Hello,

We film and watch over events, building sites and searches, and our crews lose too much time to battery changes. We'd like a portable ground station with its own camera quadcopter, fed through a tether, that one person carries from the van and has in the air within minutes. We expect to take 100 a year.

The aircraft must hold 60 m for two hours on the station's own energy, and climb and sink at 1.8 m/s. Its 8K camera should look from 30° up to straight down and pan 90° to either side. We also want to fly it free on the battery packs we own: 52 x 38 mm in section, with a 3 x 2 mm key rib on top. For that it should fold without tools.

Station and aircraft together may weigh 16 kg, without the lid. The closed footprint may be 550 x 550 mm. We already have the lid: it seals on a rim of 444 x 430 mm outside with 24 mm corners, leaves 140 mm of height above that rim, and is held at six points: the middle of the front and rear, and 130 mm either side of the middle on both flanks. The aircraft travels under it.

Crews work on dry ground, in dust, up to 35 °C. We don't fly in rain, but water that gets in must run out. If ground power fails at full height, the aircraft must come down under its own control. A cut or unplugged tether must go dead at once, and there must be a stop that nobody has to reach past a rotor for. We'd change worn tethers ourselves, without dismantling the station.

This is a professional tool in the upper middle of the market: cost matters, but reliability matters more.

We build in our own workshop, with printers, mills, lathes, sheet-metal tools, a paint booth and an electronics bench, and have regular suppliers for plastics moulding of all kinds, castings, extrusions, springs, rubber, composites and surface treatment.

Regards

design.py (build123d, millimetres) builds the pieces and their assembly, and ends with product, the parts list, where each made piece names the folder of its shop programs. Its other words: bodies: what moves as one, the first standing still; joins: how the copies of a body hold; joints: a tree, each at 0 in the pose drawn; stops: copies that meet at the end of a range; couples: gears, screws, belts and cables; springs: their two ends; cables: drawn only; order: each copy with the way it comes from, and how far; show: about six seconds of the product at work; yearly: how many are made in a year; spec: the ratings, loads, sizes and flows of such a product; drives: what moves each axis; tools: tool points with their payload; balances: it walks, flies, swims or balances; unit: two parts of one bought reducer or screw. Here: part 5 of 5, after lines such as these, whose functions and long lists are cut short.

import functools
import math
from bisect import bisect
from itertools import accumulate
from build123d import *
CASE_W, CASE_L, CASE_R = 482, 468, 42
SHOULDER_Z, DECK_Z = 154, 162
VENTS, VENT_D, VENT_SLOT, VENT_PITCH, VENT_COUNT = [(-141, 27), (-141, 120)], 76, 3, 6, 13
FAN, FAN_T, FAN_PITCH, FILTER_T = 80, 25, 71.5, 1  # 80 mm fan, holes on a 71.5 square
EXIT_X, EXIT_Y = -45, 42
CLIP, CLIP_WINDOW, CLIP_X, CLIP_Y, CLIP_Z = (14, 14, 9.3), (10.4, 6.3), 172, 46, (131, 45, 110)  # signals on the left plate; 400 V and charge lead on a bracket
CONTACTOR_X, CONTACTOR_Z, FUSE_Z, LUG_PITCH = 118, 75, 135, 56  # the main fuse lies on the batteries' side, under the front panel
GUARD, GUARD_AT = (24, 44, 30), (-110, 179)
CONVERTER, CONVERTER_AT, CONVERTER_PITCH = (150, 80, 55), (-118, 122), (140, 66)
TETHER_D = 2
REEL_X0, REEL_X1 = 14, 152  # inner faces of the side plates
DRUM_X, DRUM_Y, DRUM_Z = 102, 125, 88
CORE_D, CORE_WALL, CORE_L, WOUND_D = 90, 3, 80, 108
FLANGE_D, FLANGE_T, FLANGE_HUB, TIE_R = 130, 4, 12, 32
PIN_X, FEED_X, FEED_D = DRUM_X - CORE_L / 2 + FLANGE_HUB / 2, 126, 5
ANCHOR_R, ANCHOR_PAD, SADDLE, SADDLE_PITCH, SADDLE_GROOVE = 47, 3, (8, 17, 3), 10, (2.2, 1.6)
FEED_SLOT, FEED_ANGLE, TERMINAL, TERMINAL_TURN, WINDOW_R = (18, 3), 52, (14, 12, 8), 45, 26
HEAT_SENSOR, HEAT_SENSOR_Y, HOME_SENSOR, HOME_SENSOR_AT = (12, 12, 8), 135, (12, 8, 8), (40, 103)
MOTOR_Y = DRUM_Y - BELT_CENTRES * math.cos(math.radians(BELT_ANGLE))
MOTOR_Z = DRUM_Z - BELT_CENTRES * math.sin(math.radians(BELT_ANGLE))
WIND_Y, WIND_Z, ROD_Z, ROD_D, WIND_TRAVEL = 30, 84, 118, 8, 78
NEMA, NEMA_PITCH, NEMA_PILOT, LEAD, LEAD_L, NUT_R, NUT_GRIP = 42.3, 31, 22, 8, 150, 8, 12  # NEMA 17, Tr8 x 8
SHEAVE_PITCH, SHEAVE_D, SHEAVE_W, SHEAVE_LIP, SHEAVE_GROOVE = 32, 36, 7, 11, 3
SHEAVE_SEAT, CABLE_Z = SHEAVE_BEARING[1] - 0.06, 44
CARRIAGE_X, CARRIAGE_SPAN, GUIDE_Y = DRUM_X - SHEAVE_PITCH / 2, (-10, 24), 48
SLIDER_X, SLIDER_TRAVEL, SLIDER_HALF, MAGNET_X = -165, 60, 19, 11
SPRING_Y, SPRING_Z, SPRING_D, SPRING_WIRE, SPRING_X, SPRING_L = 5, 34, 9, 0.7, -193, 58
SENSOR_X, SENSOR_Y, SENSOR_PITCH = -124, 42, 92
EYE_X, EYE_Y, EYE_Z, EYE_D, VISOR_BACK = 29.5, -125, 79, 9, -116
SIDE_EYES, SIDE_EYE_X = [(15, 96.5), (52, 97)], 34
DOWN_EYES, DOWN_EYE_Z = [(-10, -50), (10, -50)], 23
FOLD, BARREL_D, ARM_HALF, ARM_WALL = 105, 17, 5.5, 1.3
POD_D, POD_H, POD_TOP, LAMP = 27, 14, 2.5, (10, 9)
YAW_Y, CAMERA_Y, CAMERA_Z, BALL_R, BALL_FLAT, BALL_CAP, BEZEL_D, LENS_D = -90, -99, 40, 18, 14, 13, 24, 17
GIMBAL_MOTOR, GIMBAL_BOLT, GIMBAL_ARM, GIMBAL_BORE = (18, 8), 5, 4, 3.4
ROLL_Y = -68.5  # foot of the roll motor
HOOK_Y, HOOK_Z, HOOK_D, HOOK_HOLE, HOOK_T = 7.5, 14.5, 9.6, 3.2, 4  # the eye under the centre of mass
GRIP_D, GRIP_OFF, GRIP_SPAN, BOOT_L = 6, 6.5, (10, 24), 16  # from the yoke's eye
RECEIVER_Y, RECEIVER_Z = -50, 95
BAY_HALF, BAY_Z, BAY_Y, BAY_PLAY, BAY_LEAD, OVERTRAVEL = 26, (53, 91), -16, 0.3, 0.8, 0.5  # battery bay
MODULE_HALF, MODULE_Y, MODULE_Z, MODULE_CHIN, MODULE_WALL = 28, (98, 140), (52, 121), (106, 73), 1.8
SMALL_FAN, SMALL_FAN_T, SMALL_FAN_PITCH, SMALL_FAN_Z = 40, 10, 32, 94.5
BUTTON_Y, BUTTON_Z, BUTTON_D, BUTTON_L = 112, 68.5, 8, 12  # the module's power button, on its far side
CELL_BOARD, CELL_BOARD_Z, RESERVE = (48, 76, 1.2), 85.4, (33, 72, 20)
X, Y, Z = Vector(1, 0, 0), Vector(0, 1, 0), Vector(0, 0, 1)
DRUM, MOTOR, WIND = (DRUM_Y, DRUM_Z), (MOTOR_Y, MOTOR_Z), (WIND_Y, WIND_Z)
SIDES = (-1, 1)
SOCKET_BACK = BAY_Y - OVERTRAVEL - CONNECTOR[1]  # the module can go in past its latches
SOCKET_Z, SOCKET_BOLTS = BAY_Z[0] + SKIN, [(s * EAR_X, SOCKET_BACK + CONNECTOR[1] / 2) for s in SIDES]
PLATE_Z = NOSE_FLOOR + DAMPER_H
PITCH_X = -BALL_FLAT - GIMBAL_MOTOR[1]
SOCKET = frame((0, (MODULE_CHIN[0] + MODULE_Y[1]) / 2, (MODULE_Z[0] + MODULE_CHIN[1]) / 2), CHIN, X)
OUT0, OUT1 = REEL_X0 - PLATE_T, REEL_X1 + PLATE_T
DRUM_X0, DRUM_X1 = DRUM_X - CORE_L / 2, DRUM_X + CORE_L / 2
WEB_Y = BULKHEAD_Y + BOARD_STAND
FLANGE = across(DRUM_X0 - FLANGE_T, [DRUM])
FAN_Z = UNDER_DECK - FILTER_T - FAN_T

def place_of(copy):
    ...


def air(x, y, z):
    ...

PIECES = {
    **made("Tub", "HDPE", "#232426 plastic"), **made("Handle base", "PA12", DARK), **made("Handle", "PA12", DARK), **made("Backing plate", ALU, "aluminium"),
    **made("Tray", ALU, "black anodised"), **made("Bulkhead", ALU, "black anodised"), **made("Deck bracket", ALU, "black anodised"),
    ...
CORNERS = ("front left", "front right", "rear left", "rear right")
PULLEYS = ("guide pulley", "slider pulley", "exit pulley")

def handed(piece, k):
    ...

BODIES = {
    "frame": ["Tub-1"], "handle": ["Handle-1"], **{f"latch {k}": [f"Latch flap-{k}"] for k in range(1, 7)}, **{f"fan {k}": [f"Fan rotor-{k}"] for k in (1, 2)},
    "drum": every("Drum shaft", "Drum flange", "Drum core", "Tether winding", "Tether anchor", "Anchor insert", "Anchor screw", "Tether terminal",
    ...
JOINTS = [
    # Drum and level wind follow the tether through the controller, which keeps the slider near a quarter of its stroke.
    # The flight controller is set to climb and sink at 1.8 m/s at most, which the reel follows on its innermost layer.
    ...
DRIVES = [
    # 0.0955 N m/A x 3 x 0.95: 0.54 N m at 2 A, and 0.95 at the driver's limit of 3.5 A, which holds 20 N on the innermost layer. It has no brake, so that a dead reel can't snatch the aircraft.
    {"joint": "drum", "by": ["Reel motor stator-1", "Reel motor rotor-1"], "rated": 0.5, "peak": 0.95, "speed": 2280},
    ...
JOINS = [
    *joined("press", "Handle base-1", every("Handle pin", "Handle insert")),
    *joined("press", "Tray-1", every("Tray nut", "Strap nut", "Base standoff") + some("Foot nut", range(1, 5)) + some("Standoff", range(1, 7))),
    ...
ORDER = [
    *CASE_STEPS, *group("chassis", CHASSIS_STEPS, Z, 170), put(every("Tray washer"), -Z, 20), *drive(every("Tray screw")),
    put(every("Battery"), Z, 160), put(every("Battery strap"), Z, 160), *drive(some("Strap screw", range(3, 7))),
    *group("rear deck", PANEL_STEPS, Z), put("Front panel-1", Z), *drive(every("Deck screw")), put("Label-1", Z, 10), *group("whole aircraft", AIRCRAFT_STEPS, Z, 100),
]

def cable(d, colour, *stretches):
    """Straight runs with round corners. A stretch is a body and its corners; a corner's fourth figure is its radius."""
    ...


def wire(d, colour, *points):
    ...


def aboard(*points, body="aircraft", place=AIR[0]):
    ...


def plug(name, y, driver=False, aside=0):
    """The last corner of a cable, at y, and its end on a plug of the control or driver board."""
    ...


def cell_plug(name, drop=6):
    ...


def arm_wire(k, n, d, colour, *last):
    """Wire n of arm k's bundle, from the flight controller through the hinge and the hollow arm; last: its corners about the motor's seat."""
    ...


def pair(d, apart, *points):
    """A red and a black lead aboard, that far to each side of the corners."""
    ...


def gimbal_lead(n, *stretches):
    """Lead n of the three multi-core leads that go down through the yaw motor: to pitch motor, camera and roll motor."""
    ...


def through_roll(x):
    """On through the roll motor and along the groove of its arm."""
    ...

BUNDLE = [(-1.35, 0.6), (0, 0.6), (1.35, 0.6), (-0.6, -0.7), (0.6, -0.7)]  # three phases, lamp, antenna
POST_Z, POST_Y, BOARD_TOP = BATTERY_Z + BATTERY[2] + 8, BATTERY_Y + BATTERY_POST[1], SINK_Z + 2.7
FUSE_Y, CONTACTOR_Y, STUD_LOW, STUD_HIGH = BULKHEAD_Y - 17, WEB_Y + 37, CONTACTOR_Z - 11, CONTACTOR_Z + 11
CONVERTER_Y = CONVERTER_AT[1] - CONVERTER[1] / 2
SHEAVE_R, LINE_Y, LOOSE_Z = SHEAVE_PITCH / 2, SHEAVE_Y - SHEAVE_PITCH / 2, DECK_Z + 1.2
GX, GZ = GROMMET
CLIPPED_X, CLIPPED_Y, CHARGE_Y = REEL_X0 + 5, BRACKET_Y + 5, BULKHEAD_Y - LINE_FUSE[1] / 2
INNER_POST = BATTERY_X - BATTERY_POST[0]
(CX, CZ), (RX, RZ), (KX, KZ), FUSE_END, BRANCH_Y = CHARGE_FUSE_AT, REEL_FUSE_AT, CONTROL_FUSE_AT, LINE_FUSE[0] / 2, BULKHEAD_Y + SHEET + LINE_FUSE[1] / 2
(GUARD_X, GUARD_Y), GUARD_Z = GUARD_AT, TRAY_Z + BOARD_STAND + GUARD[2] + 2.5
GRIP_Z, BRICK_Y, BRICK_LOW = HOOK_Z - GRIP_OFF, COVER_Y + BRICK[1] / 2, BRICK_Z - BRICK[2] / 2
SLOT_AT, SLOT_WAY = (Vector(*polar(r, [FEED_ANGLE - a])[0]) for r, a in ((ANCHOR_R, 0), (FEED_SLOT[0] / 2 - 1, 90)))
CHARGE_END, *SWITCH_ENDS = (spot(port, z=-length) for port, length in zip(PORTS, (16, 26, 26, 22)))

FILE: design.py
# Rails
#   22.2 V, 34 A at most: the two packs in parallel, through the 40 A fuse to the contactor, and from its stud through a 3 A fuse to the control board.
#     The charge socket feeds the packs' own protection boards through a 10 A fuse. Up to its fuse each branch is as thick as the main lead.
#   22.2 V switched: from the contactor to the converter (29 A) and through a 7.5 A fuse to the driver board (5 A). Both boards return to the converter's minus terminal.
#   400 V, 1.5 A: from the converter through line guard, slip ring, drum terminal and tether to the module's brick. The line floats, and the converter bleeds it when it is cut.
#     The guard fuses both poles, watches them against the chassis, on whose clinched standoffs it stands, and opens the converter's enable at the first fault.
#     The controller also cuts the line when its current stops for 50 ms (plug pulled, tether cut).
#   12 V 1.5 A, 5 V 1 A, 3.3 V: made on the control board behind the system switch.
#   13.2 V, 41 A: from the brick through battery board, plug and socket to the flight controller, which keeps the aircraft under 40 A (full thrust); four rotors at their rating take 34 A.
#     What a rotor takes beyond that in the tenth of a second in which it speeds up comes from the reserve (78 A). The leads are 14 AWG, the rotors' 20 AWG, both with thin ETFE jackets.
#   11.1 V reserve: behind the battery board's switch, which is open in store. The board charges it from the tether with 1.1 A, and reports its cells, so that a weak one bars take-off.
#     When the tether's power goes, the switch stays closed only while the flight controller reports flight, or if the module's button has switched it on.
# Drives and inputs
#   Reel motor, 3.5 A: the driver board's three-phase bridge. Stepper, 1.3 A: the driver board's stepper driver.
#   Encoder, slider, home and winding sensors, converter's enable and monitor, deck fans: their plugs on the control board, which the link joins to the driver board.
#     The encoder is absolute: it commutates the motor, and gives length, layer and the carriage's place after any power cut. The winding's sensor sounds the alarm at 110 C.
#   Stop button: in series with the contactor's coil, so that it cuts the tether and both drives by wire, and with the tether the rotors of an aircraft on the deck.
#   Tether switch: in the converter's enable, so that the reel still winds while the aircraft comes down on its reserve. Low packs likewise cut the converter first.
#   Rotors (18 A peak), lamps, antennas, gimbal motors, cameras and receiver: the flight controller. Module fan, button, cells and gauge: the battery board.
# The deck fans blow in through their filters, one of them onto the potted converter; the air leaves by the gap round the deck, and rain by the floor's drains. The boards stand under the bulkhead's flange.
CABLES = [
    # tether: drum, level wind, slider, exit, the loose turns on the deck, the grip, the plug
    cable(TETHER_D, "black", ("frame", (DRUM_X, DRUM_Y - 9, DRUM_Z - WOUND_D / 2 - 0.2)), ("carriage", (DRUM_X, GUIDE_Y + 16, CABLE_Z, 30), (DRUM_X, LINE_Y, CABLE_Z, SHEAVE_R)),
          ("slider", (SLIDER_X - SHEAVE_R, LINE_Y, CABLE_Z, SHEAVE_R), (SLIDER_X - SHEAVE_R, EXIT_Y, CABLE_Z, SHEAVE_R)),
          ("frame", (EXIT_X, EXIT_Y, CABLE_Z, SHEAVE_R), (EXIT_X, EXIT_Y, DECK_Z + 6), (-72, 30, DECK_Z + 5), (-90, 34, LOOSE_Z), (-116, 56, LOOSE_Z, 12), (-98, 80, LOOSE_Z, 12), (-74, 58, DECK_Z + 4, 10), (-98, 44, DECK_Z + 8, 10),
           (-108, 92, DECK_Z + 5, 12), (-80, 104, LOOSE_Z, 12), (-72, 72, DECK_Z + 7, 10), (-100, 68, DECK_Z + 11, 10), (-108, 128, DECK_Z + 3, 12), (-76, 150, DECK_Z + 3, 14), (-20, 60, DECK_Z + 5, 14), (-14, HOOK_Y - 50, DECK_Z + 6, 8)),
          aboard((0, HOOK_Y - 50, GRIP_Z, 8), (0, HOOK_Y - GRIP_SPAN[0], GRIP_Z), body="tether grip"),
          aboard((0, HOOK_Y + 25, GRIP_Z), (0, 120, GRIP_Z + 4, 20), (0, 147, 24, 12), tuple((SOCKET * Pos(0, 0, 15.5)).position))),
    cable(TETHER_D, "black", aboard((TERMINAL[0] / 2, 0, 4), body="drum", place=place_of("Tether terminal-1")),
          aboard(*[(x, ANCHOR_R, -ANCHOR_PAD - 0.8) for x in (-18, 12)], tuple(SLOT_AT - SLOT_WAY - Z), tuple(SLOT_AT + SLOT_WAY + Z * (FLANGE_T + 1)), body="drum", place=FLANGE[0])),
    cable(TETHER_D, "orange", ("drum", (OUT1 - 9.5, *DRUM), (FEED_X, *DRUM, 6.2), (FEED_X, DRUM_Y, DRUM_Z + WINDOW_R), (DRUM_X0 - 11, DRUM_Y, DRUM_Z + WINDOW_R)),
          aboard((0, TERMINAL[1] / 2 + 9, 5), (0, TERMINAL[1] / 2, 4), body="drum", place=place_of("Tether terminal-1"))),
    wire(3, "orange", (-160, CONVERTER_Y + CONVERTER[1], GUARD_Z), (-160, GUARD_Y, GUARD_Z), (GUARD_X - 13.5, GUARD_Y, GUARD_Z)),
    wire(3, "orange", (GUARD_X + 13.5, GUARD_Y, GUARD_Z), (-70, GUARD_Y, GUARD_Z), (-45, CLIPPED_Y, CLIP_Z[1]), (210, CLIPPED_Y, CLIP_Z[1]), (210, DRUM_Y, DRUM_Z), (OUT1 + 28, DRUM_Y, DRUM_Z)),
    wire(2, "grey", (GUARD_X, CONVERTER_Y + CONVERTER[1], 40), (GUARD_X, GUARD_Y - GUARD[0] / 2, 40)),
    # 22.2 V
    *[wire(3.5, colour, (x - INNER_POST, POST_Y, POST_Z), (x - INNER_POST, POST_Y, POST_Z + 18 - x), (INNER_POST - x, POST_Y, POST_Z + 18 - x), (INNER_POST - x, POST_Y, POST_Z)) for colour, x in (("red", -4), ("black", 4))],
    wire(3.5, "red", (-GX - 4, POST_Y, POST_Z), (-GX - 4, POST_Y, FUSE_Z), (-45, FUSE_Y, FUSE_Z), (-13.5, FUSE_Y, FUSE_Z)),
    wire(3.5, "red", (13.5, FUSE_Y, FUSE_Z), (90, FUSE_Y, FUSE_Z), (GX + 3, -92, GZ - 2), (GX + 3, -36, GZ - 2), (GX + 6, CONTACTOR_Y - 2, STUD_LOW), (CONTACTOR_X + 2.5, CONTACTOR_Y - 2, STUD_LOW)),
    wire(3.5, "black", (GX - 3, POST_Y, POST_Z), (GX - 3, POST_Y, GZ - 2), (GX - 3, -24, GZ - 2), (-90, -24, GZ - 2), (-90, 60, 100), (-90, 60, 50), (-90, CONVERTER_Y, 50)),
    wire(3.5, "red", (CONTACTOR_X, CONTACTOR_Y - 2, STUD_HIGH + 2.5), (CONTACTOR_X, CONTACTOR_Y - 2, GZ - 7), (-82, CONTACTOR_Y - 2, GZ - 7), (-82, 60, 96), (-82, 60, 50), (-82, CONVERTER_Y, 50)),
    wire(4, "black", CHARGE_END, (CHARGE_END[0], CLIPPED_Y, CHARGE_END[2]), (140, CLIPPED_Y, CLIP_Z[2]), (202, CLIPPED_Y, CLIP_Z[2]), (202, -30, GZ + 4), (GX, -30, GZ + 4), (GX, -92, GZ + 4),
         (110, -92, GZ - 8), (80, CHARGE_Y, CZ), (CX + FUSE_END, CHARGE_Y, CZ)),
    wire(4, "black", (CX - FUSE_END, CHARGE_Y, CZ), (-50, CHARGE_Y, CZ), (-90, POST_Y - 10, GZ + 12), (3 - GX, POST_Y, GZ + 12), (3 - GX, POST_Y, POST_Z)),
    wire(3.5, "red", (CONTACTOR_X - 2.5, CONTACTOR_Y - 2, STUD_HIGH), (RX, CONTACTOR_Y - 2, 100), (RX, BRANCH_Y, 100), (RX, BRANCH_Y, RZ + FUSE_END)),
    wire(3, "red", (RX, BRANCH_Y, RZ - FUSE_END), (RX, BRANCH_Y, 26), (56, -28, 26), *plug("power", -28, True, 2)),
    wire(3, "black", (-99, CONVERTER_Y, 44), (-99, 70, 44), (-99, 70, 100), (-99, -6, 104), (-35, -6, 104), (-10, -30, 104), (34, -30, 104), *plug("power", -30, True, -2)),
    wire(3.5, "red", (CONTACTOR_X, CONTACTOR_Y - 2, STUD_LOW - 2.5), (CONTACTOR_X, CONTACTOR_Y - 2, 32), (KX, BRANCH_Y, 32), (KX, BRANCH_Y, KZ - FUSE_END)),
    wire(2.5, "red", (KX, BRANCH_Y, KZ + FUSE_END), (KX, -60, 148), (-56, -60, 148), (-76, -34, 140), *plug("power", -34, aside=2)),
    wire(2.5, "black", (-95, CONVERTER_Y, 46), (-95, 66, 46), (-95, 66, 104), (-95, -12, 112), *plug("power", -30, aside=-2)),
    # signals, motors and fans
    wire(2, "blue", (CONTACTOR_X - 15, WEB_Y + 16, 80), (95, WEB_Y + 16, 80), (95, WEB_Y + 16, 143), (-125, WEB_Y + 16, 143), *plug("coil", -40)),
    *[wire(2, "grey", end, (end[0], y, end[2]), (end[0], y, z), (x, y, z), (x, -19 + k, z), (plug(name, 0)[0][0], -19 + k, 136), *plug(name, -30))
      for k, name, end, (x, y, z) in zip((0, 3, -3), ("system switch", "tether switch", "stop"), SWITCH_ENDS,
                                         ((CLIPPED_X - 1.8, 194, CLIP_Z[0]), (CLIPPED_X - 1.8, 198, CLIP_Z[0] + 3), (CLIPPED_X + 1, 192, CLIP_Z[0])))],
    wire(2, "grey", (22, HOME_SENSOR_AT[0], HOME_SENSOR_AT[1] + HOME_SENSOR[2]), (22, HOME_SENSOR_AT[0], 125), (22, -15, 125), (-50, -15, 106), *plug("home", -28)),
    wire(2, "grey", (DRUM_X - HEAT_SENSOR[0] / 2, HEAT_SENSOR_Y, 20), (36, HEAT_SENSOR_Y, 20), (24, HEAT_SENSOR_Y, 34), (-30, HEAT_SENSOR_Y, 34), (-30, 100, 20), (-30, -14, 20), (-132, -14, 20), *plug("winding", -28)),
    *[wire(2, "black", (x - 30 + 8 * k, y - FAN / 2 + 1, FAN_Z), (x - 30 + 8 * k, y - FAN / 2 + 1, 122), *plug(f"fan {2 - k}", -28)) for k, (x, y) in enumerate(VENTS)],
    wire(3, "black", (REEL_X0 + 2.5, MOTOR_Y - 20, MOTOR_Z + 9), (REEL_X0 + 8, MOTOR_Y - 40, 56), (REEL_X0 + 8, -16, 56), *plug("motor", -30, True)),
    wire(3, "black", (-20, WIND_Y - NEMA / 2, WIND_Z), (-20, -10, WIND_Z), *plug("stepper", -28, True)),
    wire(2.5, "grey", (CLIPPED_X, DRUM_Y + 32, DRUM_Z + 17.5), (CLIPPED_X, DRUM_Y + 32, CLIP_Z[0] - 3), (CLIPPED_X, -18, CLIP_Z[0] - 3), (-50, -18, 110), *plug("encoder", -28)),
    wire(2, "grey", (-119, SENSOR_Y + 4.5, 32), (-119, 58, 32), (-119, 58, 63), *plug("slider", -30)),
    wire(2, "grey", (-105, CONVERTER_Y, 56), (-105, 66, 56), (-101, 40, 63), *plug("converter", -30)),
    wire(2, "grey", *plug("link", -40)[::-1], *plug("link", -40, True)),
    # air module
    *pair(0.9, (0.7, 0, 0), *[tuple((SOCKET * Pos(0, 0, z)).position) for z in (-8, -11)], (5, 112, 71), (8, BRICK_Y, 69), (8, BRICK_Y, BRICK_LOW)),
    *pair(2, (1.1, 0, 0), (2, BRICK_Y, BRICK_LOW), (2, BRICK_Y, 66), (2, 90, 66), *cell_plug("converter", 9)),
    *pair(2, (3.6, 0, 0), (-12, BAY_Y + 12 + RESERVE[1], 64), (-12, cell_plug("reserve")[0][1], 64), cell_plug("reserve")[1]),
    cable(1.5, "grey", aboard((13, BAY_Y + 12 + RESERVE[1], 64), (13, cell_plug("cells")[0][1], 64), cell_plug("cells")[1])),
    cable(1, "black", aboard((-13, 130, SMALL_FAN_Z - SMALL_FAN / 2), (-13, 129, 71), (-9, 118, 69), (-4, 106, 66), (-4, 94, 66), *cell_plug("fan", 12))),
    cable(1, "black", aboard((MODULE_HALF - BUTTON_L, BUTTON_Y, BUTTON_Z), (10, BUTTON_Y, BUTTON_Z), (6, 104, 63.5), (6, 86, 63.5), *cell_plug("button", 12))),
    *pair(2, (3.6, 0, 0), (0, BAY_Y + 4, SOCKET_Z + 6), (0, BAY_Y + 4, 77), *cell_plug("aircraft", 7.2)),
    cable(1, "grey", aboard((-11, BAY_Y + 4, SOCKET_Z + 6), (-11, BAY_Y + 4, 82), (-15, 12, 82), cell_plug("gauge", 0.5)[0])),
    # aircraft
    *pair(2, (1.1, 0, 0), (0, SOCKET_BACK, BAY_Z[0] + 4.4), (0, -33, BAY_Z[0] + 4.4), (0, -33, 46), (0, -24, 40), (0, -24, BOARD_TOP)),
    cable(1, "grey", aboard((0, SOCKET_BACK, BAY_Z[0] + 6.3), (0, -36, BAY_Z[0] + 6.3), (0, -36, 44), (0, -28, 37), (0, -28, BOARD_TOP))),
    *[arm_wire(k, n, 1.3, "black", (-18, y, -7), (-8.5, y, -7), (-8.5, y, 0)) for k in range(4) for n, (y, _) in enumerate(BUNDLE[:3])],
    *[arm_wire(k, 3, 1, "red", (-16, -0.6, -9), (0, -0.6, -9), (POD_D / 2 - 3, 0, -8)) for k in range(4)],
    *[arm_wire(k, 4, 0.8, "grey", (-16, 0.6, -9.5), (-2.5, 0.6, -9.5), (-2.5, 0.6, -POD_H - 2)) for k in range(2)],
    *[cable(0.7, "black", aboard((5 + x, -29, BOARD_TOP), (5 + x, -29, 36), (5 + x, -50, 50), (4 + x, -52, 73), (2 + x, -70, PLATE_Z - 1.3), (x, YAW_Y + GIMBAL_MOTOR[0] / 2, PLATE_Z - 1.3))) for x in (0, 0.8)],
    gimbal_lead(2, aboard((11.5, ROLL_Y - 1.2, CAMERA_Z + 6), (7.8, ROLL_Y - 1.2, CAMERA_Z + 4.5), body="yaw arm")),
    gimbal_lead(0, *through_roll(-0.4), aboard((PITCH_X + 1.2, -88, CAMERA_Z + 10.5), (PITCH_X + 1.2, CAMERA_Y + 5.4, CAMERA_Z + 7.2), body="roll arm")),
    gimbal_lead(1, *through_roll(0.4), aboard((-28.8, -90, CAMERA_Z + 7), (-28.8, CAMERA_Y, CAMERA_Z), body="roll arm"), aboard((-LENS_D / 2, CAMERA_Y, CAMERA_Z), body="camera")),
    cable(1, "grey", aboard((-3, -40, RECEIVER_Z - 7), (-3, -40, 44), (-3, -29, 36), (-3, -29, BOARD_TOP))),
    *[cable(0.8, "grey", aboard((s * (EYE_X - 2), EYE_Y + 5, EYE_Z), (s * (EYE_X - 2), VISOR_BACK + 6, EYE_Z), (s * 7, -98, 84), (s * 7, -48, 80), (s * 7, -46, 46), (s * 7, -29, 36), (s * 7, -29, BOARD_TOP))) for s in SIDES],
    *[cable(0.8, "grey", aboard((s * (SIDE_EYE_X - 5), y, z), (s * x, y, z), (s * x, -8, 95), (s * x, -27, 88), (s * x, -28, 44), (s * 16.5, -30.2 + x / 2, 37), (s * 16.5, -30.2 + x / 2, BOARD_TOP)))
      for s in SIDES for x, (y, z) in zip((21, 19), SIDE_EYES)],
    *[cable(0.8, "grey", aboard((x, y, DOWN_EYE_Z + 5), (x, y, 35), (x, -30, 35), (x, -30, BOARD_TOP))) for x, y in DOWN_EYES],
]


def flying(height, turns, **more):
    paid = math.degrees(height / (WOUND_D / 2))
    return {"flight": height, "drum": round(paid), **{name: round(height * 360 / (math.pi * SHEAVE_PITCH)) for name in PULLEYS},
            **{f"{c} rotor": 360 * turns for c in CORNERS}, **{name: 360 * turns for name in ("fan 1", "fan 2", "module fan")}, "tether grip": 90 * bool(height), **more}


SHOW = [
    {"move": {**{f"{c} blade {j}": 90 for c in CORNERS for j in (1, 2)}, **flying(0, 1)}, "seconds": 0.8},
    {"move": flying(350, 7, tension=35, **{"level wind": 20}), "seconds": 1.6},
    {"move": flying(400, 11, tension=25, **{"level wind": 39, "gimbal yaw": 60, "gimbal pitch": -60, "gimbal roll": 15}), "seconds": 1},
    {"move": flying(380, 15, tension=40, **{"level wind": 20, "gimbal yaw": -50, "gimbal pitch": 10, "gimbal roll": -5}), "seconds": 1},
    {"move": flying(0, 21, tension=0, **{"level wind": 0, "gimbal yaw": 0, "gimbal pitch": 0, "gimbal roll": 0}), "seconds": 1.6},
]

product = {
    "name": "Tethered quadcopter station",
    "yearly": 100,
    "pieces": PIECES,
    "bodies": BODIES,
    "joins": JOINS,
    "joints": JOINTS,
    "drives": DRIVES,
    "balances": True,  # the aircraft flies; the station stands
    "tools": [{"on": "Camera module-1", "at": air(0, CAMERA_Y - BALL_R, CAMERA_Z), "payload_kg": 0}],
    "stops": [{"joint": "tension", "at": at, "between": ["Slider-1", f"Buffer-{k}"]} for k, at in ((1, 0), (2, SLIDER_TRAVEL))] + [{"joint": "handle", "at": 90, "between": ["Handle-1", "Handle base-1"]}]
    + [{"joint": "level wind", "at": s * WIND_TRAVEL / 2, "between": ["Carriage-1", f"Buffer-{k}"]} for k, s in zip((3, 4), SIDES)]
    + [{"joint": f"{c} arm", "at": at, "between": [handed("hinge barrel", k), handed("hinge base", k)]} for k, c in enumerate(CORNERS) for at in (0, FOLD)],
    "couples": [{"follows": "drum motor", "drive": "drum", "between": ["Motor pulley-1", "Drum pulley-1"], "belt": "Belt-1"},
                {"follows": "lead screw", "drive": "level wind", "ratio": -360 / LEAD, "between": ["Lead screw-1", "Lead nut-1"], "unit": True}],
    "springs": [{"copy": "Tension spring-1", "from": ["frame", [SPRING_X, SPRING_Y, SPRING_Z]], "to": ["slider", [SPRING_X + SPRING_L, SPRING_Y, SPRING_Z]]}],
    "cables": CABLES,
    "order": ORDER,
    "show": SHOW,
    # The yoke's load is full thrust less weight, at the tether's end. The mass is an estimate: 13 kg for the station and 1.1 kg for the aircraft with its module.
    "spec": {"size": [CASE_W, CASE_L, None], "grams": 14100, "volts": 22.2, "watts": 280, "run_hours": 2, "mates": [["Left plate-1", "NEMA 17"]],
             "loads": [{"joint": "handle", "newtons": 140}, {"on": "Tether yoke-1", "newtons": 20}]},
}
